**Product:** a double-acting air cylinder to ISO 15552, 32 mm bore, 25 mm stroke, with adjustable end cushioning and position sensing

**Who needs it**
- Machine builders who push, clamp and sort small loads. They want a cylinder that replaces any other of this size without redrawing the machine.

**What it must fit (ISO 15552)**
- Mounting faces 119 mm apart
- Each end: four M6 threads on a 32.5 mm square, for machine screws that reach up to 16 mm in, and a 30 d11 centring boss
- Rod: 12 mm, M10x1.25 threaded end 22 mm long with lock nut, 10 mm flats, shoulder 26 mm ahead of the front face when retracted
- Two G1/8 ports on one side
- Trade "slot 8" switches, fitted from at least two sides

**Targets**
- Stroke 25 mm, +2/0
- Body within 50 mm square; mass 650 g at most
- 6 bar usual, 12 bar maximum, 18 bar proof
- Moves 2 kg horizontally at up to 1 m/s and lands with 0.2 J or less at either end
- Cushioning set from outside with a common key, over at least two turns; the adjuster cannot come out
- 30 N sideways at the rod shoulder
- -20 to 80 °C, workshop dirt, dry air without added oil
- Wearing seals renewable with hand tools

**Business**
- 50,000 a year
- Factory cost 14 euros or less

**Maker**
- A pneumatics firm with machining, grinding, presses, plastics and rubber moulding, casting, welding and finishing. Outside suppliers offer forgings, extrusions, sintered parts, sheet metal, springs and catalogue seals and bearings.

## Design

## What 12 bar and 2 kg ask for

The 32 mm bore has 804 mm² of area, and the 12 mm rod takes 113 mm² from the front side.

| Pressure | Push out | Pull back |
|---|---|---|
| 6 bar | 483 N | 415 N |
| 12 bar | 965 N | 829 N |
| 18 bar | 1,448 N | 1,244 N |

The moving load brings ½ × 2 kg × (1 m/s)² = 1 J to each end. The driving air adds much more: 483 N over a 17 mm cushion is 8.2 J. The cushion must therefore mainly hold back the drive.

## Two sets of screws want the same four corners

The standard puts mounting threads on a 32.5 mm square. The screws that hold the caps also want those corners.

| Choice | Alternative | Why it loses |
|---|---|---|
| Cap screws at the corners, mounting threads inside their heads | Cap screws midway along the sides | Even a 50 mm body has only 9 mm beside the bore. An M6 thread with 1.5 mm walls fills that, and takes room from the switch slots and the port |
| Extruded barrel with screw channels and switch slots | Round tube with four tie rods | It fits, but needs rods, nuts and separate switch brackets, against the cost aim |
| Air cushion | Rubber bumper alone | With 2 mm of give it takes 1 J + 483 N × 2 mm = 2 J, springs back, and cannot be adjusted |
| Split metal piston | One-piece piston | A closed magnet ring of 20 mm bore cannot pass the 31.3 mm lands |

Each cap screw has a 23 mm long head, sunk 0.5 mm below the mounting face. Its M6 inner thread takes the machine's screw. The shank enters the barrel by 14 mm. Tightened to 4 N m, it clamps with about 4 / (0.2 × 0.006) = 3.3 kN, against 965 / 4 = 241 N of air load at 12 bar.

## Fitting the stroke between fixed faces

Two 28 mm caps and a 63 mm barrel make up the 119 mm. Each cap has an 8 mm spigot, and a buffer stands 1 mm proud of it. That leaves 119 - 2 × 37 = 45 mm: a 19.5 mm piston and 25.5 mm of travel, inside the stroke tolerance.

The barrel is 45 mm square. Its switch slots leave about 2 mm to the bore, so hoop stress at 18 bar is 1.8 × 16 / 2 = 14 MPa, and 28 MPa in a 35 bar cushion peak; 6063-T6 yields at about 170 MPa. Aluminium also lets the magnet's field through to the switches.

## Trapping air for the last 17 mm

A boss on each piston face enters a lip seal in the cap. The lip is 16.3 mm free and the boss 17.2 to 17.5 mm, with a nose that tapers to 14.8 mm to find it. Trapped air leaves through flutes outside the seal, a 1.6 mm drilling and a needle valve. On the return stroke, incoming air lifts the same lip, so no separate check valve is needed.

The mean cushion pressure is (1 + 8.2) J / 17 mm / 569 mm² = 0.95 MPa. The peak is higher: I estimate 25 to 35 bar for a fast 2 kg load, still to be tested.

The needle lifts 1.5 mm at 0.5 mm pitch, which is three turns. Fully open, the gap round its cone is 1.9 mm², close to the drilling's 2.0 mm². Its 5.8 mm collar cannot pass the M5 thread of the sleeve above it.

A pressed sleeve would lock the needle's O-ring away from hand tools, so the sleeve screws into the cap and, with the air off, comes out with a 5 mm hexagon key. Its M8x0.5 outer thread is left-handed: a needle turned out against the sleeve only tightens it. A needle shut hard turns the sleeve the other way, but also presses it against its threads, and threadlocker helps to hold it.

The cushion seal's flange is also the end buffer. Notches across its face keep the way to the flutes open when the piston rests on it.

## Holding the piston without clamping plastic

The piston halves are drawn against a rod shoulder by an M7 sleeve nut. At 6 N m the clamp force is about 6 / (0.2 × 0.007) = 4.3 kN. On the 28 mm² seat that is 152 MPa, too much for a plastic piston but below the yield of 6061-T6, about 240 MPa. The rod's 5.7 mm neck sees 168 MPa. Even with all of the 18 bar load on top, seat and neck reach only 203 and 217 MPa at room temperature. At 80 °C the piston grows about 0.016 mm more than the steel inside it, which I estimate adds 2 to 4 kN to the clamp. With the air load, that brings the seat to about its yield or beyond, so the seat must be made wider before release. The model does not have this yet.

The acetal bosses stay out of this clamp. Each is 20.8 mm long in a 21 mm space, and an O-ring pushes it against the rod's step or the nut's head. The magnet also has 0.2 mm of end play.

A composite bush in the nose and a band on the piston guide the rod. At full stroke they are 47 mm apart and the rod shoulder is 51 mm ahead of the bush. A 30 N side load puts 63 N on the bush, or 0.5 MPa over 12 × 10 mm. At 1 m/s that is 0.5 MPa m/s, where such bushes take about 1.8 dry.

## Making 50,000 a year

| Piece | Material | Process and what it asks |
|---|---|---|
| Barrel | 6063-T6 | Extruded; channels at the 5 mm tapping size, rounded edges; bored, honed, anodised |
| Caps | A380 | Pressure die-cast with draft; screw seats cast to size; other seats machined; painted |
| Cap screws | 23MnB4 | Cold-headed, thread-rolled, tapped, hardened, zinc-plated |
| Piston nut | C10C | Cold-headed, tapped, zinc-plated |
| Rod | Stainless 420 | Turned, flats milled, running face ground |
| Piston halves | 6061-T6 | Turned; one shape used twice |
| Cushion bosses, guide band | Acetal | Injection-moulded, no gate on running faces |
| Cushion seals | TPU | Injection-moulded; bead and lip strip off the steel |
| Needles | Brass C360 | Turned, socket broached |
| Needle sleeves | Stainless 303 | Turned, threaded outside and inside, socket broached |

Thick metal round the air passages could freeze with voids, so the caps are cored out: the rear one from its underside, the front one from its mounting face.

I buy the rod bush, rod seal with wiper, two piston lip seals, magnet, O-rings and rod nut. Their grooves and seats follow catalogue sizes.

## Order of assembly

1. Press the bush into the front cap and snap in the rod seal.
2. Fit the cushion seals and cap O-rings. Screw each needle, with its O-ring, up into its sleeve until the collar stops it, then screw the sleeve into the cap, anticlockwise, to 1 N m with threadlocker.
3. Stretch a lip seal onto each piston half. Stack the front boss, piston halves, magnet, band and O-rings on the rod; fit the nut with the rear boss.
4. Grease the bore, insert the piston, add both caps and tighten the eight screws crosswise with threadlocker.
5. Leak-test, preset the needles and run on the rod nut.

## Checking against the brief

| Target | Verdict |
|---|---|
| ISO 15552 faces, rod end and ports | Met: 119 mm between faces, shoulder 26 mm out, rod end 22 mm long including a 2 mm thread relief, boss 29.9 mm, G1/8 with a 6 mm throat |
| Machine screws 16 mm in | Met, but the thread starts 4.5 mm down, behind the key socket, and is 12 mm long |
| Stroke 25 mm, +2/0 | Met as drawn: 25.5 mm between buffers; the tolerances of barrel, caps, buffers and piston must together take no more than 0.5 mm |
| 50 mm square, 650 g | Met: 45 mm; about 580 g |
| 12 bar working | Barrel and screws met by calculation, piston and rod so far only at room temperature, and the bought lip seals are rated 16 bar; missed for the piston seals during cushioning, where I estimate peaks of 25 to 35 bar; cast caps to be tested |
| 18 bar proof | Barrel and screws met by calculation, piston and rod not yet for 80 °C; cast caps to be tested, and so are the seals, being above their rating |
| 2 kg at 1 m/s, 0.2 J landing | To be tested; I estimate about 0.1 J |
| Cushion adjustment | Met: three turns, 2 mm hexagon key, collar trapped |
| 30 N side load | Met by calculation; wear to be tested |
| Slot 8 switches | Met for switches put in through the slot's mouth, as the caps overlap the slot ends: two slots on each of three sides; switching to be tested |
| -20 to 80 °C, dirt, dry air | To be tested, once the piston has the wider seat that it needs for 80 °C; greased seals, PTFE-lined bush and wiper chosen for it |
| Seals renewable | Met for piston, rod, cushion and cap seals, and for the needle O-rings, whose sleeves unscrew clockwise |
| 50,000 a year | Processes chosen for it; machine and assembly hours still to be worked out |
| 14 euros | Not costed, which must be done piece by piece before release; served by the extrusion, die-cast caps, double-duty screws and repeated piston half |

The weak spots come from my trade-offs and stay open. The cap wall between port thread and screw seat is only 1.6 mm, so every cylinder is leak-tested. The screw heads press on their cast seats with 3.33 kN / 24.9 mm² = 134 MPa, which limits their torque, as A380 yields at about 160 MPa. Whether the seats keep their clamp at 80 °C is to be tested; if not, they need a larger area or less torque. Machine screws pull on the same shanks, so their torque needs a tested limit too. Cushion peaks may briefly exceed the piston seals' rating: my estimate of 25 to 35 bar is well above their 16 bar, and above the 18 bar proof pressure too. Before release the piston seals must become a type whose maker allows the peak measured at 12 bar with the needle shut, and the caps must pass a test on their cushion side to more than that peak. Whether such a seal fits the piston, which has no length to spare, is still to be checked. This change is not in the model yet: it still has the 16 bar piston seals.

design.py (build123d, millimetres) builds the pieces and their assembly, and ends with product, the parts list, where each made piece names the folder of its shop programs. Its other words: bodies: what moves as one, the first standing still; joins: how the copies of a body hold; joints: a tree, each at 0 in the pose drawn; holds_by: the pair that keeps a setting, or hand, or load; flexible: thin and springy; stops: copies that meet at the end of a range; order: each copy with the way it comes from, and how far; show: about six seconds of the product at work; stands: false if it is held, hung or bolted down; mounted: what a wall, door or bench holds; comes_out: pulls right out; part_of: the larger machine; yearly: how many are made in a year; spec: the ratings, loads, sizes and flows of such a product; turn: leaves its place by turning.

FILE: design.py
"""Double-acting profile air cylinder, ISO 15552, 32 mm bore, 25 mm stroke, adjustable cushions."""
from math import radians, tan

from build123d import *


# ISO 15552 faces
BORE, STROKE, ROD_D = 32, 25, 12
LENGTH = 94 + STROKE  # L8 + stroke
TRAVEL = STROKE + 0.5  # the stroke's tolerance is +2/0
SCREW_SQUARE, MOUNT_D, MOUNT_PITCH, MOUNT_DEPTH = 32.5, 6, 1, 16  # TG, RT, BG
BOSS_D, BOSS_H = 29.9, 4  # B 30 d11, VA
ROD_OUT, ROD_FLATS = 26, 10  # WH, SW
END_D, END_PITCH, END_L = 10, 1.25, 22  # KK M10x1.25, AM
PORT_D, PORT_PITCH, PORT_DEPTH = 9.73, 0.907, 8.5  # EE G1/8, ISO 228-1
TAP_LEAD, TAP_ROOM = 2, 1.5  # a bottoming tap runs on past the full thread, and the drill past the tap

# Caps: outer face on z = 0, barrel towards +z, port towards +y
WIDTH, CAP_L, CAP_R, CAP_DRAFT, CAP_EDGE = 45, 28, 6.25, 0.8, 0.3
HOLLOW_W, WAIST_D, HOLLOW_R = 27.4, 36.8, 0.8
PAD_W, PAD_FROM, PAD_R = 30.5, 6.5, 2.5
BOSS_EDGE, UNDERCUT, UNDERCUT_W, UNDERCUT_ANGLE = 0.5, 0.2, 1, 25  # the undercut lets a sharp-edged flange lie flat
COLLAR_L, NOSE_L, NOSE_D, NOSE_DRAFT, NOSE_R = 10, 18, 28.6, 1.5, 0.8
HEAD_SEAT_D = 9.9
HEAD_SEAT_L, HEAD_SEAT_DRAFT, CLEARANCE_D, CLEARANCE_DRAFT = 23.5, 1.1, 6.5, 3  # cast to size
PORT_X, PORT_Z, PORT_MOUTH = -5.25, 19.5, 10
PORT_DRILL, PORT_DRILL_DEPTH, THROAT_D = 8.8, PORT_DEPTH + TAP_LEAD + TAP_ROOM, 6
NEEDLE_X, NEEDLE_Z, SLEEVE_MOUTH = 5.7, 13, 8.9
NEEDLE_BORE, NEEDLE_MOUTH, SEAT_D, SEAT_Y = 6, 6.5, 2, 10.5
BYPASS_D, BYPASS_AT, BYPASS_END = 1.6, (3.7, 11.4), 14.5  # from the floor of the cushion seal's seat to the room under the needle's collar
SPIGOT_D, SPIGOT_L, SPIGOT_EDGE = 31.9, 8, 0.5
RING_GROOVE_D, RING_GROOVE_W, RING_Z = 29.6, 2, 30
POCKET_D, POCKET_DRAFT, POCKET_R, REAR_FLOOR, FRONT_FLOOR = 19, 1, 0.8, 10.5, 4.7  # close round the boss, to back the cushion seal's heel
CUSHION_SEAT_D, CUSHION_DEPTH, CUSHION_GROOVE_D, CUSHION_GROOVE_UP = 25.8, 5, 26.8, 1
BUFFER_SEAT_D, BUFFER_SEAT_L = 29, 1
BUSH_D, BUSH_L, BUSH_Z, LAND_D = 14, 10, -5.3, 13  # ISO 3547 bush in an H7 seat
BUSH_LEAD, BUSH_EDGE, BUSH_LEAD_ANGLE, BUSH_JOINT = 1, 0.6, 20, 0.2  # lead-ins of seat and bush, and its joint
WIPER_D, WIPER_Z, BEAD_D, BEAD_Z, BEAD_W = 20, -6.3, 22, -16, 2  # seat of a 12 x 20 x 10.7 rod seal, with 0.5 behind its lips
CORING_DRAFT, CORING_R, CORING_SLANT = 1.5, 1.2, 15  # cored out, the metal round the air passages freezes without voids
PIN_CORE_D, PIN_CORE_AT, PIN_CORE_DEPTH = 3, (8.2, 16), 8
REAR_CORE_W, REAR_CORE_T, REAR_CORE_Z, REAR_CORE_TOP = 18, 6, 4.8, 15
FRONT_CORE_W, FRONT_CORE_T, FRONT_CORE_Y, FRONT_CORE_DEPTH = 18, 4, 18, 7
TOP = WIDTH / 2
SPIGOT_END = CAP_L + SPIGOT_L
CUSHION_Z = SPIGOT_END - CUSHION_DEPTH

# Barrel
BARREL_L, BARREL_R, BARREL_EDGE = LENGTH - 2 * CAP_L, 7, 0.25
SLOT_PITCH, SLOT_W, SLOT_MOUTH, SLOT_DEPTH, SLOT_LIP, SLOT_R = 13.6, 6.8, 5.6, 4.8, 1.2, 0.5  # for "slot 8" switches
VEE_FROM, VEE_TO, VEE_DEPTH, VEE_FLOOR = 10.7, 14.9, 2.6, 0.5  # the groove beside each lobe
CHANNEL_D, CHANNEL_THREAD, LEAD_IN, LEAD_ANGLE = 5, 17, 1, 30

# Cap screw
HEAD_D, HEAD_R, SOCKET_AF, SOCKET_DEPTH = 9.2, 0.6, 6.1, 4  # for a 6 mm hexagon key, ISO 2936
HEAD_SUNK, HEAD_ROOT = 0.5, 0.25  # the head stays below the mounting face
CROWN_L, CROWN_TAPER, WAISTED_D = 5, 1, 8.6  # below its crown the head is slimmer, to leave the cap a wall beside the port
SHANK_L, SHANK_PLAIN, SHANK_TIP = 18.5, 3, 0.8
HEAD_L, MOUNT_TAP_DEPTH = HEAD_SEAT_L - HEAD_SUNK, MOUNT_DEPTH + TAP_LEAD

# Rod and piston
FLATS_L, END_EDGE, ROD_LEAD = 6, 0.9, 0.8
END_RELIEF_D, RELIEF_W = 8.3, 2
FIT, PLAY, MOULDED_PLAY = 0.04, 0.1, 0.2  # clearances
GROUND_D = ROD_D - 0.03  # f7 for the bush
SHOULDER_R, BORE_EDGE = 0.4, 0.5  # the rod's corner radius, and the piston's chamfer that clears it
PISTON_D, PISTON_RIM_D, PISTON_RIM, PISTON_EDGE, PISTON_BORE = 31.3, 28.5, 1.5, 0.3, 7
LIP_GROOVE_D, LIP_GROOVE_W, CORE_RING_SEAT = 24, 3.5, 1.5
BAND_D, BAND_SEAT_D, BAND_W, BAND_GAP = 31.75, 29, 6.8, 1.5
MAGNET_D, MAGNET_BORE, MAGNET_W = 28.5, 20, 3
PLUNGER_D, PLUNGER_BORE, PLUNGER_L, PLUNGER_TIP_D, PLUNGER_NOSE, PLUNGER_DRAFT = 17.5, 10.2, 21, 14.8, 2, 0.5  # cushion boss
FACE_GROOVE_D, FACE_GROOVE_L, FACE_GROOVE_R, PLUNGER_EDGE = 15.2, 1.35, 0.2, 0.3  # open to the bore: rod or nut backs the O-ring
STUB_D, STUB_PITCH, STUB_L, STUB_RELIEF_D, STUB_EDGE = 7, 1, 10, 5.7, 0.7  # M7x1-6g for the piston nut; its crests pass the piston's bore
NUT_AF, NUT_HEAD, NUT_HEAD_D, NUT_EDGE = 13, 4, 14.6, 0.7  # piston nut
NUT_THREAD, NUT_DRILL, NUT_DRILL_DEPTH = 12, STUB_D - STUB_PITCH, 14.5
ROD_NUT_AF, ROD_NUT_H, ROD_NUT_BEVEL, ROD_NUT_EDGE, ROD_NUT_OUT = 16, 5, 15, 0.4, 12  # thin nut M10x1.25
CUSHION_L, BUFFER_H = 17, 1  # cushioned stroke, and the buffer's height above the spigot
PISTON_L = LENGTH - TRAVEL - 2 * (SPIGOT_END + BUFFER_H)
PISTON_X = SPIGOT_END + BUFFER_H + PISTON_L  # the piston's front face, retracted
SHOULDER_Z = LENGTH + ROD_OUT - PISTON_X
PLUNGER_SEAT_D, PLUNGER_MOULDED_L = PLUNGER_BORE - MOULDED_PLAY, PLUNGER_L - MOULDED_PLAY
STUB_Z = RELIEF_W / 2 - PISTON_L  # the piston's seat ends inside it, so that the nut bears on the piston

# Seals
CAP_RING, PISTON_RING, BOSS_RING, NEEDLE_RING = (29, 1.5), (6.5, 1.5), (10, 2), (4, 1)  # O-rings, bore x cord
WIPER_LIP = 1.5  # the wiping lip stands this far ahead of the bead
LIP_D, LIP_H, LIP_T, LIP_ROOT, LIP_GAP, SEAL_BORE = 16.3, 4, 0.7, 1.8, 0.4, 20.6  # cushion seal
HEEL_D, HEEL_H, HEEL_SQUEEZE, BUFFER_D = 22, 1.2, 0.2, 28  # the bead keeps the heel pressed on the seat's floor
FLUTES, FLUTE_W, FLUTE_ROOT_D, NOTCH_DEPTH = 4, 2.5, 23.2, 0.7

# Cushion needle (z = 0 where its cone meets the seat) and sleeve (z = 0 at its top)
SLEEVE_D, SLEEVE_EDGE, NEEDLE_D, NEEDLE_PITCH = 8, 0.3, 5, 0.5
SLEEVE_L, SLEEVE_PITCH, SLEEVE_THREAD = 6.5, 0.5, 5  # M8x0.5 left-hand: a needle turned out against the sleeve tightens it
SLEEVE_TAP_LEAD, SLEEVE_DRILL, SLEEVE_PILOT_D = 0.8, 7.5, 7.3  # the pilot passes the tap's run-out and bears on the hole's flat floor
SLEEVE_KEY_AF, SLEEVE_KEY_DEPTH, SLEEVE_KEY_ROOM = 5, 2, 0.5  # for a 5 mm hexagon key, ISO 2936; the needle's thread starts below it
NEEDLE_LIFT, NEEDLE_SET, NEEDLE_NECK_D, NEEDLE_NECK = 1.5, 0.25, 4.3, 1
NEEDLE_ENGAGED, NEEDLE_EDGE = 3.5, 0.35  # thread in the sleeve when it is shut
CONE_TIP_D, CONE_SLOPE = 1.2, 0.25
GLAND_D, GLAND_L, GLAND_STOP, GLAND_GROOVE_D, GLAND_GROOVE_W = 5.8, 2.5, 0.8, 4.4, 1.3
KEY_AF, KEY_DEPTH, KEY_DRILL_DEPTH = 2, 3, 3.5  # for a 2 mm hexagon key, ISO 2936
GLAND_TOP = TOP - SLEEVE_L - SEAT_Y - NEEDLE_LIFT
GLAND_FOOT, GROOVE_TOP = GLAND_TOP - GLAND_L, GLAND_TOP - GLAND_STOP
NEEDLE_TOP = GLAND_TOP + NEEDLE_LIFT + NEEDLE_ENGAGED
CONE_TIP, CONE_D = (CONE_TIP_D - SEAT_D) / 2 / CONE_SLOPE, SEAT_D + 2 * GLAND_FOOT * CONE_SLOPE

CORNERS = [(x * SCREW_SQUARE / 2, y * SCREW_SQUARE / 2) for x in (-1, 1) for y in (-1, 1)]
PORT_FACE = Plane((PORT_X, TOP, PORT_Z), x_dir=(1, 0, 0), z_dir=(0, 1, 0))
NEEDLE_FACE = Plane((NEEDLE_X, TOP, NEEDLE_Z), x_dir=(1, 0, 0), z_dir=(0, 1, 0))


def slope(degrees):
    return tan(radians(degrees))


def cylinder(d, start, end, mode=Mode.ADD):
    """A round feature on the z axis of the part being built."""
    with Locations((0, 0, (start + end) / 2)):
        Cylinder(d / 2, abs(end - start), mode=mode)


def cone(d_low, d_high, low, high, mode=Mode.ADD):
    with Locations((0, 0, (low + high) / 2)):
        Cone(d_low / 2, d_high / 2, high - low, mode=mode)


def drilled(d, depth, mouth=0.0):
    """A hole down from z = mouth that ends in a 118 degree drill point."""
    cylinder(d, mouth - depth, mouth, Mode.SUBTRACT)
    cone(0, d, mouth - depth - d / 2 / slope(59), mouth - depth, Mode.SUBTRACT)


def rim(builder, d, z):
    """The round edges of diameter d at height z."""
    return builder.edges().filter_by(GeomType.CIRCLE).filter_by(lambda e: abs(e.radius - d / 2) + abs(e.arc_center.Z - z) < 0.001)


def hollow():
    """The scallop between the two lower screw lobes."""
    with BuildSketch() as sketch:
        Polygon((-HOLLOW_W / 2, -TOP), (HOLLOW_W / 2, -TOP), (0, HOLLOW_W / 2 - TOP), align=None)
        Circle(WAIST_D / 2, mode=Mode.SUBTRACT)
    return sketch.sketch


def barrel_section():
    with BuildSketch() as grooves:
        with Locations((SLOT_PITCH / 2, TOP - SLOT_DEPTH)):
            Rectangle(SLOT_W, SLOT_DEPTH - SLOT_LIP, align=(Align.CENTER, Align.MIN))
            Rectangle(SLOT_MOUTH, SLOT_DEPTH, align=(Align.CENTER, Align.MIN))
        fillet(grooves.vertices().group_by(Axis.Y)[0], SLOT_R)
        foot = VEE_FROM + VEE_DEPTH
        Polygon((VEE_FROM, TOP), (foot, TOP - VEE_DEPTH), (foot + VEE_FLOOR, TOP - VEE_DEPTH), (VEE_TO, TOP), align=None)
        mirror(about=Plane.YZ)
    with BuildSketch() as section:
        RectangleRounded(WIDTH, WIDTH, BARREL_R)
        with PolarLocations(0, 3, start_angle=-90, angular_range=270):  # slots on three faces
            add(grooves.sketch, mode=Mode.SUBTRACT)
        add(hollow(), mode=Mode.SUBTRACT)  # underside
        lines = section.edges().filter_by(GeomType.LINE)
        fillet([v for v in section.vertices() if sum(v in line.vertices() for line in lines) == 2], BARREL_EDGE)
        fillet(section.vertices().filter_by(lambda v: v.Y < 0 and abs(Vector(v).length - WAIST_D / 2) < 0.001), HOLLOW_R)
    return section.sketch


def make_barrel():
    mouth = BORE + 2 * LEAD_IN * slope(LEAD_ANGLE)
    with BuildPart() as barrel:
        extrude(barrel_section(), BARREL_L, dir=(0, 0, 1))
        cylinder(BORE, 0, BARREL_L, Mode.SUBTRACT)
        cone(mouth, BORE, 0, LEAD_IN, Mode.SUBTRACT)
        cone(BORE, mouth, BARREL_L - LEAD_IN, BARREL_L, Mode.SUBTRACT)
        with Locations(*CORNERS):
            cylinder(CHANNEL_D, 0, BARREL_L, Mode.SUBTRACT)
            cylinder(MOUNT_D, 0, CHANNEL_THREAD, Mode.SUBTRACT)
            cylinder(MOUNT_D, BARREL_L - CHANNEL_THREAD, BARREL_L, Mode.SUBTRACT)
    return barrel.part


def cap_block(stock=0.0):
    """The lobed block of either cap with its port pad; stock is what the casting has on its faces."""
    with BuildPart() as block:
        with BuildSketch(Plane.XY.offset(CAP_L + stock)) as outline:
            RectangleRounded(WIDTH, WIDTH, CAP_R)
            with PolarLocations(0, 3, start_angle=-90, angular_range=270):
                add(hollow(), mode=Mode.SUBTRACT)
            fillet(outline.vertices().sort_by_distance((0, 0, 0))[:6], HOLLOW_R)
        extrude(amount=-CAP_L - 2 * stock)
        sides = block.faces() - block.faces().filter_by(Axis.Z)
        draft(sides, Plane.XY.offset(CAP_L + stock), -CAP_DRAFT)
        chamfer(block.faces().sort_by(Axis.Z)[0].edges(), CAP_EDGE + stock)
        with BuildSketch(Plane.XZ.offset(-TOP - stock)) as pad:
            with Locations((0, CAP_L + stock)):
                Trapezoid(PAD_W, CAP_L + stock - PAD_FROM, 90 - CAP_DRAFT, rotation=180, align=(Align.CENTER, Align.MIN))
            fillet(pad.vertices().group_by(Axis.Y)[0], PAD_R)
        extrude(amount=1 + stock)
    return block.part


def pocket(floor):
    """The cored room that takes the cushion boss and joins the port."""
    with BuildPart() as room:
        cone(POCKET_D - 2 * (CUSHION_Z - floor) * slope(POCKET_DRAFT), POCKET_D, floor, CUSHION_Z)
        fillet(room.edges().sort_by(Axis.Z)[0], POCKET_R)
    return room.part


def coring(mouth, width, thickness, depth):
    """A drafted blind pocket that runs in from the plane of its mouth. Its floor slants away from the needle, to leave the sleeve's seat a full wall."""
    floor = Plane(mouth.location * Pos(0, 0, depth) * Rot(0, CORING_SLANT, 0))
    with BuildPart() as core:
        with BuildSketch(mouth):
            RectangleRounded(width, thickness, CORING_R + depth * slope(CORING_DRAFT) / 2)
        extrude(amount=depth + width * slope(CORING_SLANT), taper=CORING_DRAFT)
        split(bisect_by=floor, keep=Keep.BOTTOM)
        fillet(core.faces().filter_by(floor)[0].edges(), CORING_R / 2)
    return core.part


def pin_coring():
    """Beside the port, covered by the barrel's end."""
    with BuildPart() as core, Locations(PIN_CORE_AT):
        cone(PIN_CORE_D - 2 * PIN_CORE_DEPTH * slope(2 * CORING_DRAFT), PIN_CORE_D, CAP_L - PIN_CORE_DEPTH, CAP_L)
    return core.part


def rear_coring():
    """From the underside, behind the pocket's floor."""
    return coring(Plane((0, -WAIST_D / 2, REAR_CORE_Z), x_dir=(1, 0, 0), z_dir=(0, 1, 0)), REAR_CORE_W, REAR_CORE_T, WAIST_D / 2 + REAR_CORE_TOP)


def front_coring():
    """From the mounting face, under the pad."""
    return coring(Plane((0, FRONT_CORE_Y, -1)), FRONT_CORE_W, FRONT_CORE_T, FRONT_CORE_DEPTH + 1)


def screw_hole(stock=0.0):
    """The cored seat for a screw's head, and the hole for its shank."""
    with BuildPart() as hole:
        cone(HEAD_SEAT_D + 2 * stock * slope(HEAD_SEAT_DRAFT), HEAD_SEAT_D - 2 * HEAD_SEAT_L * slope(HEAD_SEAT_DRAFT), -stock, HEAD_SEAT_L)
        cone(CLEARANCE_D, CLEARANCE_D + 2 * (CAP_L + stock - HEAD_SEAT_L) * slope(CLEARANCE_DRAFT), HEAD_SEAT_L, CAP_L + stock)
    return hole.part


def centring_boss(height):
    """The turned boss on the mounting face, undercut at its root."""
    root_d, ramp = BOSS_D - 2 * UNDERCUT, UNDERCUT / slope(UNDERCUT_ANGLE)
    cylinder(BOSS_D, -height, -UNDERCUT_W)
    cone(BOSS_D, root_d, -UNDERCUT_W, ramp - UNDERCUT_W)
    cylinder(root_d, ramp - UNDERCUT_W, 0)


def cap(floor):
    """What both caps have in common."""
    with BuildPart() as body:
        add(cap_block())
        cylinder(SPIGOT_D, CAP_L, SPIGOT_END)
        chamfer(rim(body, SPIGOT_D, SPIGOT_END), SPIGOT_EDGE)
        cylinder(BORE, RING_Z - RING_GROOVE_W / 2, RING_Z + RING_GROOVE_W / 2, Mode.SUBTRACT)
        cylinder(RING_GROOVE_D, RING_Z - RING_GROOVE_W / 2, RING_Z + RING_GROOVE_W / 2)
        add([pocket(floor), pin_coring()], mode=Mode.SUBTRACT)
        cylinder(CUSHION_SEAT_D, CUSHION_Z, SPIGOT_END, Mode.SUBTRACT)
        cylinder(CUSHION_GROOVE_D, CUSHION_Z + CUSHION_GROOVE_UP, CUSHION_Z + CUSHION_GROOVE_UP + BEAD_W, Mode.SUBTRACT)
        cylinder(BUFFER_SEAT_D, SPIGOT_END - BUFFER_SEAT_L, SPIGOT_END, Mode.SUBTRACT)
        hole = screw_hole()
        with Locations(*CORNERS):
            add(hole, mode=Mode.SUBTRACT)
        with Locations(PORT_FACE):
            CounterSinkHole(PORT_D / 2, PORT_MOUTH / 2, PORT_DEPTH + TAP_LEAD, 90)
            Hole(PORT_DRILL / 2, PORT_DRILL_DEPTH)
            Hole(THROAT_D / 2, TOP)
        with Locations(NEEDLE_FACE):
            CounterSinkHole(SLEEVE_D / 2, SLEEVE_MOUTH / 2, SLEEVE_THREAD + SLEEVE_TAP_LEAD, 90)
            Hole(SLEEVE_DRILL / 2, SLEEVE_L)
            Hole(SEAT_D / 2, TOP)
        with Locations(NEEDLE_FACE.offset(-SLEEVE_L)):
            CounterSinkHole(NEEDLE_BORE / 2, NEEDLE_MOUTH / 2, TOP - SLEEVE_L - SEAT_Y, 2 * LEAD_ANGLE)
        with Locations(BYPASS_AT):
            cylinder(BYPASS_D, BYPASS_END, CUSHION_Z, Mode.SUBTRACT)
    return body.part


def make_rear_cap():
    with BuildPart() as rear:
        add(cap(REAR_FLOOR))
        add(rear_coring(), mode=Mode.SUBTRACT)
        centring_boss(BOSS_H)
        chamfer(rim(rear, BOSS_D, -BOSS_H), BOSS_EDGE)
    return rear.part


def nose():
    """The cast end of the front cap's nose, ahead of the turned collar."""
    with BuildPart() as end:
        cone(NOSE_D - 2 * (NOSE_L - COLLAR_L) * slope(NOSE_DRAFT), NOSE_D, -NOSE_L, -COLLAR_L)
        fillet(end.edges().sort_by(Axis.Z)[0], NOSE_R)
    return end.part


def make_front_cap():
    with BuildPart() as front:
        add(cap(FRONT_FLOOR))
        centring_boss(COLLAR_L)
        add(nose())
        add(front_coring(), mode=Mode.SUBTRACT)
        cylinder(BUSH_D, BUSH_Z, FRONT_FLOOR, Mode.SUBTRACT)
        cone(BUSH_D, BUSH_D + 2 * BUSH_LEAD * slope(BUSH_LEAD_ANGLE), FRONT_FLOOR - BUSH_LEAD, FRONT_FLOOR, Mode.SUBTRACT)
        cylinder(LAND_D, WIPER_Z, BUSH_Z, Mode.SUBTRACT)
        cylinder(WIPER_D, -NOSE_L, WIPER_Z, Mode.SUBTRACT)
        cylinder(BEAD_D, BEAD_Z, BEAD_Z + BEAD_W, Mode.SUBTRACT)
        chamfer(rim(front, WIPER_D, -NOSE_L), SPIGOT_EDGE)
    return front.part


def socket_section():
    """Twelve points: two hexagons, 30 degrees apart."""
    with BuildSketch() as star:
        for turn in (0, 30):
            RegularPolygon(SOCKET_AF / 2, 6, major_radius=False, rotation=turn)
    return star.sketch


def make_cap_screw():
    with BuildPart() as screw:
        cylinder(WAISTED_D, 0, HEAD_L - CROWN_L - CROWN_TAPER)
        cone(WAISTED_D, HEAD_D, HEAD_L - CROWN_L - CROWN_TAPER, HEAD_L - CROWN_L)
        cylinder(HEAD_D, HEAD_L - CROWN_L, HEAD_L)
        fillet(rim(screw, HEAD_D, HEAD_L), HEAD_R)
        cylinder(MOUNT_D, -SHANK_L, 0)
        fillet(rim(screw, MOUNT_D, 0), HEAD_ROOT)
        chamfer(rim(screw, MOUNT_D, -SHANK_L), SHANK_TIP)
        with BuildSketch(Plane.XY.offset(HEAD_L)):
            add(socket_section())
        extrude(amount=-SOCKET_DEPTH, mode=Mode.SUBTRACT)
        cylinder(MOUNT_D, HEAD_L - MOUNT_TAP_DEPTH, HEAD_L, Mode.SUBTRACT)
        drilled(MOUNT_D - MOUNT_PITCH, MOUNT_TAP_DEPTH + TAP_ROOM, HEAD_L)
    return screw.part


def make_piston_rod():
    """z = 0 is the shoulder that the piston is drawn against."""
    tail, tip = -PISTON_L - STUB_L, SHOULDER_Z + END_L
    with BuildPart() as rod:
        cylinder(STUB_D, tail, STUB_Z - RELIEF_W)
        chamfer(rim(rod, STUB_D, tail), STUB_EDGE)
        cylinder(STUB_RELIEF_D, STUB_Z - RELIEF_W, STUB_Z)
        cylinder(PISTON_BORE - FIT, STUB_Z, 0)
        chamfer(rim(rod, PISTON_BORE - FIT, STUB_Z), PISTON_EDGE)
        cylinder(PLUNGER_SEAT_D, 0, PLUNGER_L)
        cylinder(GROUND_D, PLUNGER_L, SHOULDER_Z - ROD_LEAD)
        cone(GROUND_D, GROUND_D - 2 * ROD_LEAD * slope(LEAD_ANGLE), SHOULDER_Z - ROD_LEAD, SHOULDER_Z)
        fillet(rim(rod, PISTON_BORE - FIT, 0) + rim(rod, PLUNGER_SEAT_D, PLUNGER_L), SHOULDER_R)
        cylinder(END_RELIEF_D, SHOULDER_Z, SHOULDER_Z + RELIEF_W)
        cylinder(END_D, SHOULDER_Z + RELIEF_W, tip)
        chamfer(rim(rod, END_D, tip), END_EDGE)
        with PolarLocations(ROD_FLATS / 2, 2), Locations((0, 0, SHOULDER_Z)):
            Box(ROD_D, ROD_D, FLATS_L, align=(Align.MIN, Align.CENTER, Align.MAX), mode=Mode.SUBTRACT)
    return rod.part


def make_piston_half():
    """z = 0 is the face that meets the other half."""
    face = PISTON_L / 2
    with BuildPart() as half:
        cylinder(MAGNET_BORE - MOULDED_PLAY, 0, face)
        cylinder(BAND_SEAT_D, MAGNET_W / 2 + PLAY, BAND_W / 2 + PLAY)
        cylinder(PISTON_D, BAND_W / 2 + PLAY, face - PISTON_RIM - LIP_GROOVE_W)
        cylinder(LIP_GROOVE_D, BAND_W / 2, face)
        cylinder(PISTON_RIM_D, face - PISTON_RIM, face)
        chamfer(rim(half, PISTON_RIM_D, face), PISTON_EDGE)
        cylinder(PISTON_BORE, 0, face, Mode.SUBTRACT)
        chamfer(rim(half, PISTON_BORE, 0), CORE_RING_SEAT)
        chamfer(rim(half, PISTON_BORE, face), BORE_EDGE)
    return half.part


def make_guide_band():
    """A split ring that carries the piston's side load."""
    with BuildPart() as band:
        with BuildSketch():
            Circle(BAND_D / 2)
            Circle(BAND_SEAT_D / 2, mode=Mode.SUBTRACT)
            Rectangle(BAND_GAP, BAND_D, align=(Align.CENTER, Align.MIN), mode=Mode.SUBTRACT)
        extrude(amount=BAND_W / 2, both=True)
    return band.part


def boss_core():
    """The boss's bore, and the O-ring groove in its end."""
    top = PLUNGER_MOULDED_L - PLUNGER_EDGE
    with BuildPart() as core:
        cylinder(FACE_GROOVE_D, 0, FACE_GROOVE_L)
        fillet(core.edges().group_by(Axis.Z)[-1], FACE_GROOVE_R)
        cone(PLUNGER_BORE + 2 * top * slope(PLUNGER_DRAFT), PLUNGER_BORE, 0, top)
    return core.part


def make_cushion_boss():
    """z = 0 faces the piston. The O-ring in its end seals it to the piston and keeps its tip pressed on the shoulder or nut head."""
    straight = PLUNGER_MOULDED_L - PLUNGER_NOSE
    neck = PLUNGER_D - 2 * straight * slope(PLUNGER_DRAFT)
    with BuildPart() as boss:
        cone(PLUNGER_D, neck, 0, straight)
        cone(neck, PLUNGER_TIP_D, straight, PLUNGER_MOULDED_L)
        add(boss_core(), mode=Mode.SUBTRACT)
        cone(PLUNGER_BORE, PLUNGER_BORE + 2 * PLUNGER_EDGE, PLUNGER_MOULDED_L - PLUNGER_EDGE, PLUNGER_MOULDED_L, Mode.SUBTRACT)
    return boss.part


def make_piston_nut():
    """A sleeve nut: its end clamps the piston, its head keeps the rear cushion boss."""
    with BuildPart() as nut:
        cylinder(PLUNGER_SEAT_D, 0, PLUNGER_L)
        cylinder(NUT_HEAD_D, PLUNGER_L, PLUNGER_L + NUT_HEAD)
        chamfer(rim(nut, NUT_HEAD_D, PLUNGER_L + NUT_HEAD), NUT_EDGE)
        with BuildSketch():
            RegularPolygon(NUT_AF / 2, 6, major_radius=False)
        extrude(amount=PLUNGER_L + NUT_HEAD, mode=Mode.INTERSECT)
        with Locations(Plane.YX):
            cylinder(STUB_D, -NUT_THREAD, 0, Mode.SUBTRACT)
            drilled(NUT_DRILL, NUT_DRILL_DEPTH)
    return nut.part


def make_needle():
    """Cone, collar with O-ring groove, and a threaded stem with a key socket."""
    with BuildPart() as needle:
        cone(CONE_TIP_D, CONE_D, CONE_TIP, GLAND_FOOT)
        cylinder(GLAND_D, GLAND_FOOT, GROOVE_TOP - GLAND_GROOVE_W)
        cylinder(GLAND_GROOVE_D, GLAND_FOOT, GLAND_TOP)
        cylinder(GLAND_D, GROOVE_TOP, GLAND_TOP)
        cylinder(NEEDLE_NECK_D, GLAND_TOP, NEEDLE_TOP)
        cylinder(NEEDLE_D, GLAND_TOP + NEEDLE_NECK, NEEDLE_TOP)
        chamfer(rim(needle, NEEDLE_D, NEEDLE_TOP), NEEDLE_EDGE)
        drilled(KEY_AF, KEY_DRILL_DEPTH, NEEDLE_TOP)
        with BuildSketch(Plane.XY.offset(NEEDLE_TOP)):
            RegularPolygon(KEY_AF / 2 + FIT / 2, 6, major_radius=False)
        extrude(amount=-KEY_DEPTH, mode=Mode.SUBTRACT)
    return needle.part


def make_needle_sleeve():
    """The needle's nut, which also keeps it from being screwed right out."""
    start = (SLEEVE_D - SLEEVE_PILOT_D) / 2 - SLEEVE_THREAD
    with BuildPart() as sleeve:
        cylinder(SLEEVE_D, start, 0)
        cone(SLEEVE_PILOT_D, SLEEVE_D, -SLEEVE_THREAD, start)
        cylinder(SLEEVE_PILOT_D, -SLEEVE_L, -SLEEVE_THREAD)
        chamfer(rim(sleeve, SLEEVE_D, 0), SLEEVE_EDGE)
        cylinder(NEEDLE_D, -SLEEVE_L, 0, Mode.SUBTRACT)
        with BuildSketch():
            RegularPolygon(SLEEVE_KEY_AF / 2 + FIT / 2, 6, major_radius=False)
        extrude(amount=-SLEEVE_KEY_DEPTH, mode=Mode.SUBTRACT)
    return sleeve.part


# Seal lips are drawn free, a few tenths into what they press on.
def seal(*section):
    with BuildPart() as ring:
        with BuildSketch(Plane.XZ):
            Polygon(*section, align=None)
        revolve(axis=Axis.Z)
    return ring.part


def make_cushion_seal():
    """z = 0 is the floor that its heel seals on. Its lip lets air in but not out, its flutes feed the bypass, and its flange is the end buffer."""
    face, flange, bead = CUSHION_DEPTH + BUFFER_H, CUSHION_DEPTH - BUFFER_SEAT_L, CUSHION_GROOVE_UP + BEAD_W
    seat, barb, lip = CUSHION_SEAT_D / 2, CUSHION_GROOVE_D / 2, LIP_D / 2
    with BuildPart() as ring:
        add(seal((POCKET_D / 2, -HEEL_SQUEEZE), (HEEL_D / 2, -HEEL_SQUEEZE), (FLUTE_ROOT_D / 2, HEEL_H), (seat - PLAY, HEEL_H), (barb, bead - LIP_T / 2), (barb, bead), (seat, bead),
                 (seat, flange), (BUFFER_D / 2, flange), (BUFFER_D / 2, face), (SEAL_BORE / 2, face), (SEAL_BORE / 2, LIP_ROOT),
                 (SEAL_BORE / 2 - LIP_GAP, LIP_ROOT), (lip + LIP_T, LIP_H + LIP_T / 2), (lip, LIP_H)))
        with PolarLocations(FLUTE_ROOT_D / 2, FLUTES, start_angle=180 / FLUTES):
            Box(BUFFER_D, FLUTE_W, 2 * face, align=(Align.MIN, Align.CENTER, Align.CENTER), mode=Mode.SUBTRACT)
            with Locations((0, 0, face)):
                Box(BUFFER_D - SEAL_BORE, FLUTE_W, 2 * NOTCH_DEPTH, mode=Mode.SUBTRACT)
    return ring.part


# Bought parts
def make_piston_seal():
    """U-cup 32 x 24 x 3.25, heel on z = 0."""
    return seal((12, 0), (15.6, 0), (15.7, 1.2), (16.3, 2.9), (15.4, 3.25), (14.3, 1.4), (13.7, 1.4), (12.9, 3.25), (11.8, 3))


def make_rod_seal():
    """Seal and wiper 12 x 20 x 10.7 with a snap bead, trade profile EU, wiping lip on z = 0."""
    return seal((5.8, 0), (6.5, 0), (8, 1.5), (10.9, 1.5), (10.9, 2.3), (10, 3.4), (9.8, 7), (10.25, 10.2), (9.3, 10.7), (8, 7.5), (6.7, 10.7), (5.7, 10.2), (6.3, 7), (6.3, 2))


def make_o_ring(bore, cord):
    with BuildPart() as ring:
        Torus((bore + cord) / 2, cord / 2)
    return ring.part


def make_magnet():
    with BuildPart() as magnet:
        Cylinder(MAGNET_D / 2, MAGNET_W)
        Hole(MAGNET_BORE / 2)
    return magnet.part


def make_bush():
    """Its butt joint lies to the side, away from the rod's weight."""
    with BuildPart() as bush:
        cylinder(BUSH_D, 0, BUSH_L)
        chamfer(bush.edges().filter_by(GeomType.CIRCLE), BUSH_EDGE, BUSH_EDGE * slope(BUSH_LEAD_ANGLE), reference=bush.faces().filter_by(GeomType.CYLINDER)[0])
        Hole(ROD_D / 2)
        with Locations((-BUSH_D / 2, 0)):
            Box(BUSH_D, BUSH_JOINT, 2 * BUSH_L, mode=Mode.SUBTRACT)
    return bush.part


def make_rod_nut():
    with BuildPart() as nut:
        bulge = ROD_NUT_H / slope(ROD_NUT_BEVEL)
        cone(ROD_NUT_AF, ROD_NUT_AF + bulge, 0, ROD_NUT_H / 2)
        cone(ROD_NUT_AF + bulge, ROD_NUT_AF, ROD_NUT_H / 2, ROD_NUT_H)
        with BuildSketch():
            RegularPolygon(ROD_NUT_AF / 2, 6, major_radius=False)
        extrude(amount=ROD_NUT_H, mode=Mode.INTERSECT)
        Hole(END_D / 2)
        chamfer(rim(nut, END_D, 0) + rim(nut, END_D, ROD_NUT_H), ROD_NUT_EDGE)
    return nut.part


def forward(x):
    """A place on the cylinder's axis whose z points the way the rod extends."""
    return Plane((x, 0, TOP), x_dir=(0, 1, 0), z_dir=(1, 0, 0)).location


def backward(x):
    return Plane((x, 0, TOP), x_dir=(0, -1, 0), z_dir=(-1, 0, 0)).location


ENDS = [forward(0), backward(LENGTH)]  # rear cap, front cap
PISTON_MID = PISTON_X - PISTON_L / 2
SIDES = [backward(PISTON_MID), forward(PISTON_MID)]  # rear and front half of the piston
SLEEVES = [end * NEEDLE_FACE.location for end in ENDS]
NEEDLES = [sleeve * Pos(0, 0, SEAT_Y + NEEDLE_SET - TOP) for sleeve in SLEEVES]

if __name__ == "__main__":
    screw, half, boss, needle, sleeve = make_cap_screw(), make_piston_half(), make_cushion_boss(), make_needle(), make_needle_sleeve()
    assembly = Compound(children=[
        forward(CAP_L) * make_barrel(),  # Barrel-1
        ENDS[0] * make_rear_cap(),  # Rear cap-1
        ENDS[1] * make_front_cap(),  # Front cap-1
        *[end * Pos(x, y, HEAD_SEAT_L) * Rot(180, 0, 0) * screw for end in ENDS for x, y in CORNERS],  # Cap screw
        *[end * Pos(0, 0, RING_Z) * make_o_ring(*CAP_RING) for end in ENDS],  # Cap O-ring
        *[end * Pos(0, 0, CUSHION_Z) * make_cushion_seal() for end in ENDS],  # Cushion seal
        *[place * sleeve for place in SLEEVES],  # Needle sleeve
        *[place * needle for place in NEEDLES],  # Needle
        *[place * Pos(0, 0, GROOVE_TOP - GLAND_GROOVE_W / 2) * make_o_ring(*NEEDLE_RING) for place in NEEDLES],  # Needle O-ring
        ENDS[1] * Pos(0, 0, BUSH_Z) * make_bush(),  # Rod bush-1
        ENDS[1] * Pos(0, 0, BEAD_Z - WIPER_LIP) * make_rod_seal(),  # Rod seal-1
        forward(PISTON_X) * make_piston_rod(),  # Piston rod-1
        *[side * half for side in SIDES],  # Piston half
        *[side * Pos(0, 0, PISTON_L / 2 - PISTON_RIM - LIP_GROOVE_W) * make_piston_seal() for side in SIDES],  # Piston seal
        *[side * Pos(0, 0, PISTON_L / 2 + MOULDED_PLAY) * boss for side in SIDES],  # Cushion boss
        *[side * Pos(0, 0, (PISTON_L + MOULDED_PLAY + FACE_GROOVE_L) / 2) * make_o_ring(*BOSS_RING) for side in SIDES],  # Boss O-ring
        SIDES[1] * make_o_ring(*PISTON_RING),  # Piston O-ring-1
        SIDES[1] * make_magnet(),  # Magnet-1
        SIDES[1] * make_guide_band(),  # Guide band-1
        SIDES[0] * Pos(0, 0, PISTON_L / 2) * make_piston_nut(),  # Piston nut-1
        forward(LENGTH + ROD_OUT + ROD_NUT_OUT) * make_rod_nut(),  # Rod nut-1
    ])


def thread(male, d, pitch, start, end, x=0, y=0):
    return {"male": male, "d": d, "pitch": pitch, "from": [x, y, start], "to": [x, y, end]}


def point(place, x=0, y=0, z=0):
    return list((place * Pos(x, y, z)).position)


def air(end, **state):
    """The passage between a cap's port and its chamber."""
    return {"of": "air", "bar": 12, "in": point(end, PORT_X, TOP - 2, PORT_Z), "out": point(end, 0, -BORE / 2 + 3, SPIGOT_END + 5), **state}


def cap_steps(n, name, *more):
    """The steps that dress cap n before it goes on the barrel."""
    inward = [3 - 2 * n, 0, 0]
    valve = [{"put": [f"Needle-{n}"]},
             {"put": [f"Needle O-ring-{n}"], "from": [0, 0, -1], "travel": 8},
             {"put": [f"Needle sleeve-{n}"], "from": [0, 0, 1], "travel": 8}]
    return [{"group": f"valve {n}", "steps": valve},
            {"group": name, "steps": [{"put": [f"{name}-1"]}, *more,
                                      {"put": [f"Cushion seal-{n}"], "from": inward, "travel": 10},
                                      {"put": [f"Cap O-ring-{n}"], "from": inward, "travel": 10},
                                      {"put": [f"@valve {n}"], "from": [0, 0, 1], "travel": 20}]}]


REAR, FRONT = [-1, 0, 0], [1, 0, 0]
NEEDLE_SHUT, NEEDLE_OPEN = [360 * (lift - NEEDLE_SET) / NEEDLE_PITCH for lift in (0, NEEDLE_LIFT)]
PORT_THREAD = {"male": False, "d": PORT_D, "pitch": PORT_PITCH, "from": [PORT_X, TOP, PORT_Z], "to": [PORT_X, TOP - PORT_DEPTH, PORT_Z]}
SLEEVE_HOLE = {"male": False, "d": SLEEVE_D, "pitch": SLEEVE_PITCH, "from": [NEEDLE_X, TOP, NEEDLE_Z], "to": [NEEDLE_X, TOP - SLEEVE_THREAD, NEEDLE_Z]}  # left-hand
PU = {"material": "rubber PU", "finish": "#c9a646 plastic"}  # thermoplastic polyurethane

product = {
    "name": "ISO 15552 profile air cylinder, 32 mm bore, 25 mm stroke",
    "yearly": 50000,
    "pieces": {
        "Barrel": {"folder": "barrel", "material": "aluminium 6063-T6", "finish": "anodised aluminium",
                   "threads": [thread(False, MOUNT_D, MOUNT_PITCH, a, b, x, y) for x, y in CORNERS for a, b in ((0, CHANNEL_THREAD), (BARREL_L, BARREL_L - CHANNEL_THREAD))]},
        "Rear cap": {"folder": "rear_cap", "material": "aluminium A380", "finish": "#d6d7d8 paint", "threads": [PORT_THREAD, SLEEVE_HOLE]},
        "Front cap": {"folder": "front_cap", "material": "aluminium A380", "finish": "#d6d7d8 paint", "threads": [PORT_THREAD, SLEEVE_HOLE]},
        "Cap screw": {"folder": "cap_screw", "material": "bolt steel 23MnB4", "finish": "zinc steel",
                      "threads": [thread(True, MOUNT_D, MOUNT_PITCH, -SHANK_L, -SHANK_PLAIN), thread(False, MOUNT_D, MOUNT_PITCH, HEAD_L - SOCKET_DEPTH, HEAD_L - MOUNT_DEPTH)]},
        "Piston rod": {"folder": "piston_rod", "material": "stainless steel 420", "finish": "stainless steel",
                       "threads": [thread(True, END_D, END_PITCH, SHOULDER_Z + END_L, SHOULDER_Z + RELIEF_W), thread(True, STUB_D, STUB_PITCH, -PISTON_L - STUB_L, STUB_Z - RELIEF_W)]},
        "Piston half": {"folder": "piston_half", "material": "aluminium 6061-T6", "finish": "aluminium"},
        "Piston nut": {"folder": "piston_nut", "material": "cold-heading steel C10C", "finish": "zinc steel", "threads": [thread(False, STUB_D, STUB_PITCH, 0, NUT_THREAD)]},
        "Cushion boss": {"folder": "cushion_boss", "material": "acetal (POM)", "finish": "white plastic"},
        "Guide band": {"folder": "guide_band", "material": "acetal (POM)", "finish": "black plastic", "flexible": True},
        "Needle": {"folder": "needle", "material": "brass C360", "finish": "brass", "threads": [thread(True, NEEDLE_D, NEEDLE_PITCH, NEEDLE_TOP, GLAND_TOP + NEEDLE_NECK)]},
        "Needle sleeve": {"folder": "needle_sleeve", "material": "stainless steel 303", "finish": "stainless steel",
                          "threads": [thread(True, SLEEVE_D, SLEEVE_PITCH, -SLEEVE_THREAD, 0),  # left-hand
                                      thread(False, NEEDLE_D, NEEDLE_PITCH, -SLEEVE_L, -SLEEVE_KEY_DEPTH - SLEEVE_KEY_ROOM)]},
        "Cushion seal": {"folder": "cushion_seal", "material": "TPU", "finish": PU["finish"]},
        "Rod nut": {"bought": "thin hexagon nut ISO 8675 M10x1.25", "material": "mild steel", "finish": "zinc steel", "grams": 5.7, "threads": [thread(False, END_D, END_PITCH, 0, ROD_NUT_H)]},
        "Rod bush": {"bought": "wrapped composite bush 12 x 14 x 10", "material": "mild steel strip with sintered bronze and PTFE lining", "finish": "tin-plated steel", "grams": 3.1},
        "Rod seal": {"bought": "pneumatic rod lip seal with wiper 12 x 20 x 10.7, profile EU, polyurethane, 16 bar", "grams": 2, **PU},
        "Piston seal": {"bought": "pneumatic piston lip seal 32 x 24 x 3.25, polyurethane u-cup, 16 bar", "grams": 1.1, **PU},
        "Magnet": {"bought": "ring magnet 28.5 x 20 x 3, bonded ferrite, magnetised along", "material": "ferrite magnet", "finish": "dark grey plastic", "grams": 3.5},  # ferrite powder in plastic
        "Cap O-ring": {"bought": "ORING {}x{}".format(*CAP_RING), "material": "rubber NBR"},
        "Piston O-ring": {"bought": "ORING {}x{}".format(*PISTON_RING), "material": "rubber NBR"},
        "Boss O-ring": {"bought": "ORING {}x{}".format(*BOSS_RING), "material": "rubber NBR"},
        "Needle O-ring": {"bought": "ORING {}x{}".format(*NEEDLE_RING), "material": "rubber NBR"},
    },
    "bodies": {
        "body": ["Barrel-1"],
        # magnet, band and lip seals ride with the rod but are captive with 0.2 or so of end play
        "rod": ["Piston rod-1", "Piston nut-1", "Piston O-ring-1", "Magnet-1", "Guide band-1",
                *[f"{name}-{n}" for name in ("Piston half", "Piston seal", "Cushion boss", "Boss O-ring") for n in (1, 2)]],
        "rod nut": ["Rod nut-1"],
        "rear needle": ["Needle-1", "Needle O-ring-1"],
        "front needle": ["Needle-2", "Needle O-ring-2"],
    },
    "joins": [
        ["Needle sleeve-1", "Rear cap-1", "glue"], ["Needle sleeve-2", "Front cap-1", "glue"],  # screwed to 1 N m with a threadlocker that can be undone
        ["Rod bush-1", "Front cap-1", "press"],
        ["Cushion seal-1", "Rear cap-1", "snap"], ["Cushion seal-2", "Front cap-1", "snap"], ["Rod seal-1", "Front cap-1", "snap"],
        ["Piston nut-1", "Piston rod-1", "glue"],  # screwed to 6 N m with a threadlocker that can be undone
        *[[f"Cap screw-{n}", "Barrel-1", "glue"] for n in range(1, 9)],  # screwed to 4 N m with the same threadlocker
    ],
    "joints": [
        {"name": "stroke", "type": "turn-slide", "on": "body", "moves": "rod", "at": [PISTON_MID, 0, TOP], "axis": FRONT,
         "range": {"slide": [0, TRAVEL], "turn": [-180, 180]}, "holds_by": "load"},  # only air holds the rod, and it turns without end
        # the nut runs free until it is tightened against the user's rod end fitting
        {"name": "lock nut", "type": "screw", "on": "rod", "moves": "rod nut", "at": [LENGTH + ROD_OUT, 0, TOP], "axis": FRONT, "pitch": END_PITCH,
         "range": [-360 * ROD_NUT_OUT / END_PITCH, 360 * (END_L - ROD_NUT_OUT) / END_PITCH], "comes_out": True},
        *[{"name": f"{end.lower()} cushion", "type": "screw", "on": "body", "moves": f"{end.lower()} needle", "at": point(NEEDLES[n - 1]), "axis": [0, 0, 1], "pitch": NEEDLE_PITCH,
           "range": [NEEDLE_SHUT, NEEDLE_OPEN], "holds_by": [f"Needle O-ring-{n}", f"{end} cap-1"]}
          for n, end in ((1, "Rear"), (2, "Front"))],
    ],
    "stops": [
        {"joint": "lock nut", "at": -360 * ROD_NUT_OUT / END_PITCH, "between": ["Rod nut-1", "Piston rod-1"]},
        {"joint": "stroke.slide", "at": 0, "between": ["Piston half-1", "Cushion seal-1"]},
        {"joint": "stroke.slide", "at": TRAVEL, "between": ["Piston half-2", "Cushion seal-2"]},
        *[{"joint": f"{end.lower()} cushion", "at": at, "between": [f"Needle-{n}", other]}
          for n, end in ((1, "Rear"), (2, "Front")) for at, other in ((NEEDLE_SHUT, f"{end} cap-1"), (NEEDLE_OPEN, f"Needle sleeve-{n}"))],
    ],
    "order": [
        *cap_steps(1, "Rear cap"),
        *cap_steps(2, "Front cap", {"put": ["Rod bush-1"], "from": REAR, "travel": 50}, {"put": ["Rod seal-1"], "from": FRONT, "travel": 15}),
        *[{"group": f"half {n}", "steps": [{"put": [f"Piston half-{n}"]}, {"put": [f"Piston seal-{n}"], "from": way, "travel": 10}]} for n, way in ((1, REAR), (2, FRONT))],
        {"group": "nut", "steps": [{"put": ["Piston nut-1"]}, *[{"put": [copy], "from": FRONT, "travel": 25} for copy in ("Cushion boss-1", "Boss O-ring-1")]]},
        {"group": "piston", "steps": [{"put": ["Piston rod-1"]}, *[{"put": [copy], "from": REAR, "travel": 60} for copy in (
            "Cushion boss-2", "Boss O-ring-2", "@half 2", "Piston O-ring-1", "Magnet-1", "Guide band-1", "@half 1", "@nut")]]},
        {"put": ["Barrel-1"]},
        {"put": ["@piston"], "from": FRONT, "travel": 90},
        {"put": ["@Front cap"], "from": FRONT, "travel": 90},
        {"put": ["@Rear cap"], "from": REAR, "travel": 30},
        {"put": [f"Cap screw-{n}" for n in (1, 2, 3, 4)], "from": REAR, "travel": 45},
        {"put": [f"Cap screw-{n}" for n in (5, 6, 7, 8)], "from": FRONT, "travel": 45},
        {"put": ["Rod nut-1"], "from": FRONT, "travel": 15},
    ],
    "show": [
        {"move": {"stroke.slide": TRAVEL - CUSHION_L}, "seconds": 0.3}, {"move": {"stroke.slide": TRAVEL}, "seconds": 1},
        {"move": {"stroke.slide": CUSHION_L}, "seconds": 0.3}, {"move": {"stroke.slide": 0}, "seconds": 1},
        {"move": {"rear cushion": 360, "front cushion": 360}, "seconds": 1.4},
        {"move": {"stroke.slide": TRAVEL}, "seconds": 0.6}, {"move": {"stroke.slide": 0}, "seconds": 0.6},
    ],
    "stands": False, "mounted": ["Rear cap-1"],  # bolted to a machine by the threads in the screws of either cap
    "part_of": "pneumatic machine",
    "spec": {
        "size": [BOSS_H + LENGTH + ROD_OUT + END_L, WIDTH, WIDTH],
        "grams": 557,
        "mates": [["Rear cap-1", "ISO cylinder 32"], ["Front cap-1", "ISO cylinder front 32"], ["Piston rod-1", "rod thread M10x1.25"],
                  *[[copy, "G1/8 port", point(end * PORT_FACE.location), [0, 0, 1]] for copy, end in zip(("Rear cap-1", "Front cap-1"), ENDS)]],
        "work": [{"drive": "stroke.slide", "by": "fluid", "out": "stroke.slide", "travel": STROKE, "newtons": 415, "rated": 483}],  # at 6 bar: 483 N out, 415 N back
        "loads": [{"in": "Barrel-1", "bar": 12},
                  *[{"on": "Piston rod-1", "newtons": force, "way": way, "at": [LENGTH + ROD_OUT, 0, TOP]} for force, way in ((965, REAR), (829, FRONT))]],
        "flows": [
            *[air(end, open={"stroke.slide": at}, bore=4) for end, at in zip(ENDS, (TRAVEL, 0))],
            *[air(end, open={"stroke.slide": at, needle: NEEDLE_OPEN}, shut={"stroke.slide": at, needle: NEEDLE_SHUT})  # with the boss in its seal
              for end, needle, at in zip(ENDS, ("rear cushion", "front cushion"), (CUSHION_L / 2, TRAVEL - CUSHION_L / 2))],
        ],
    },
}
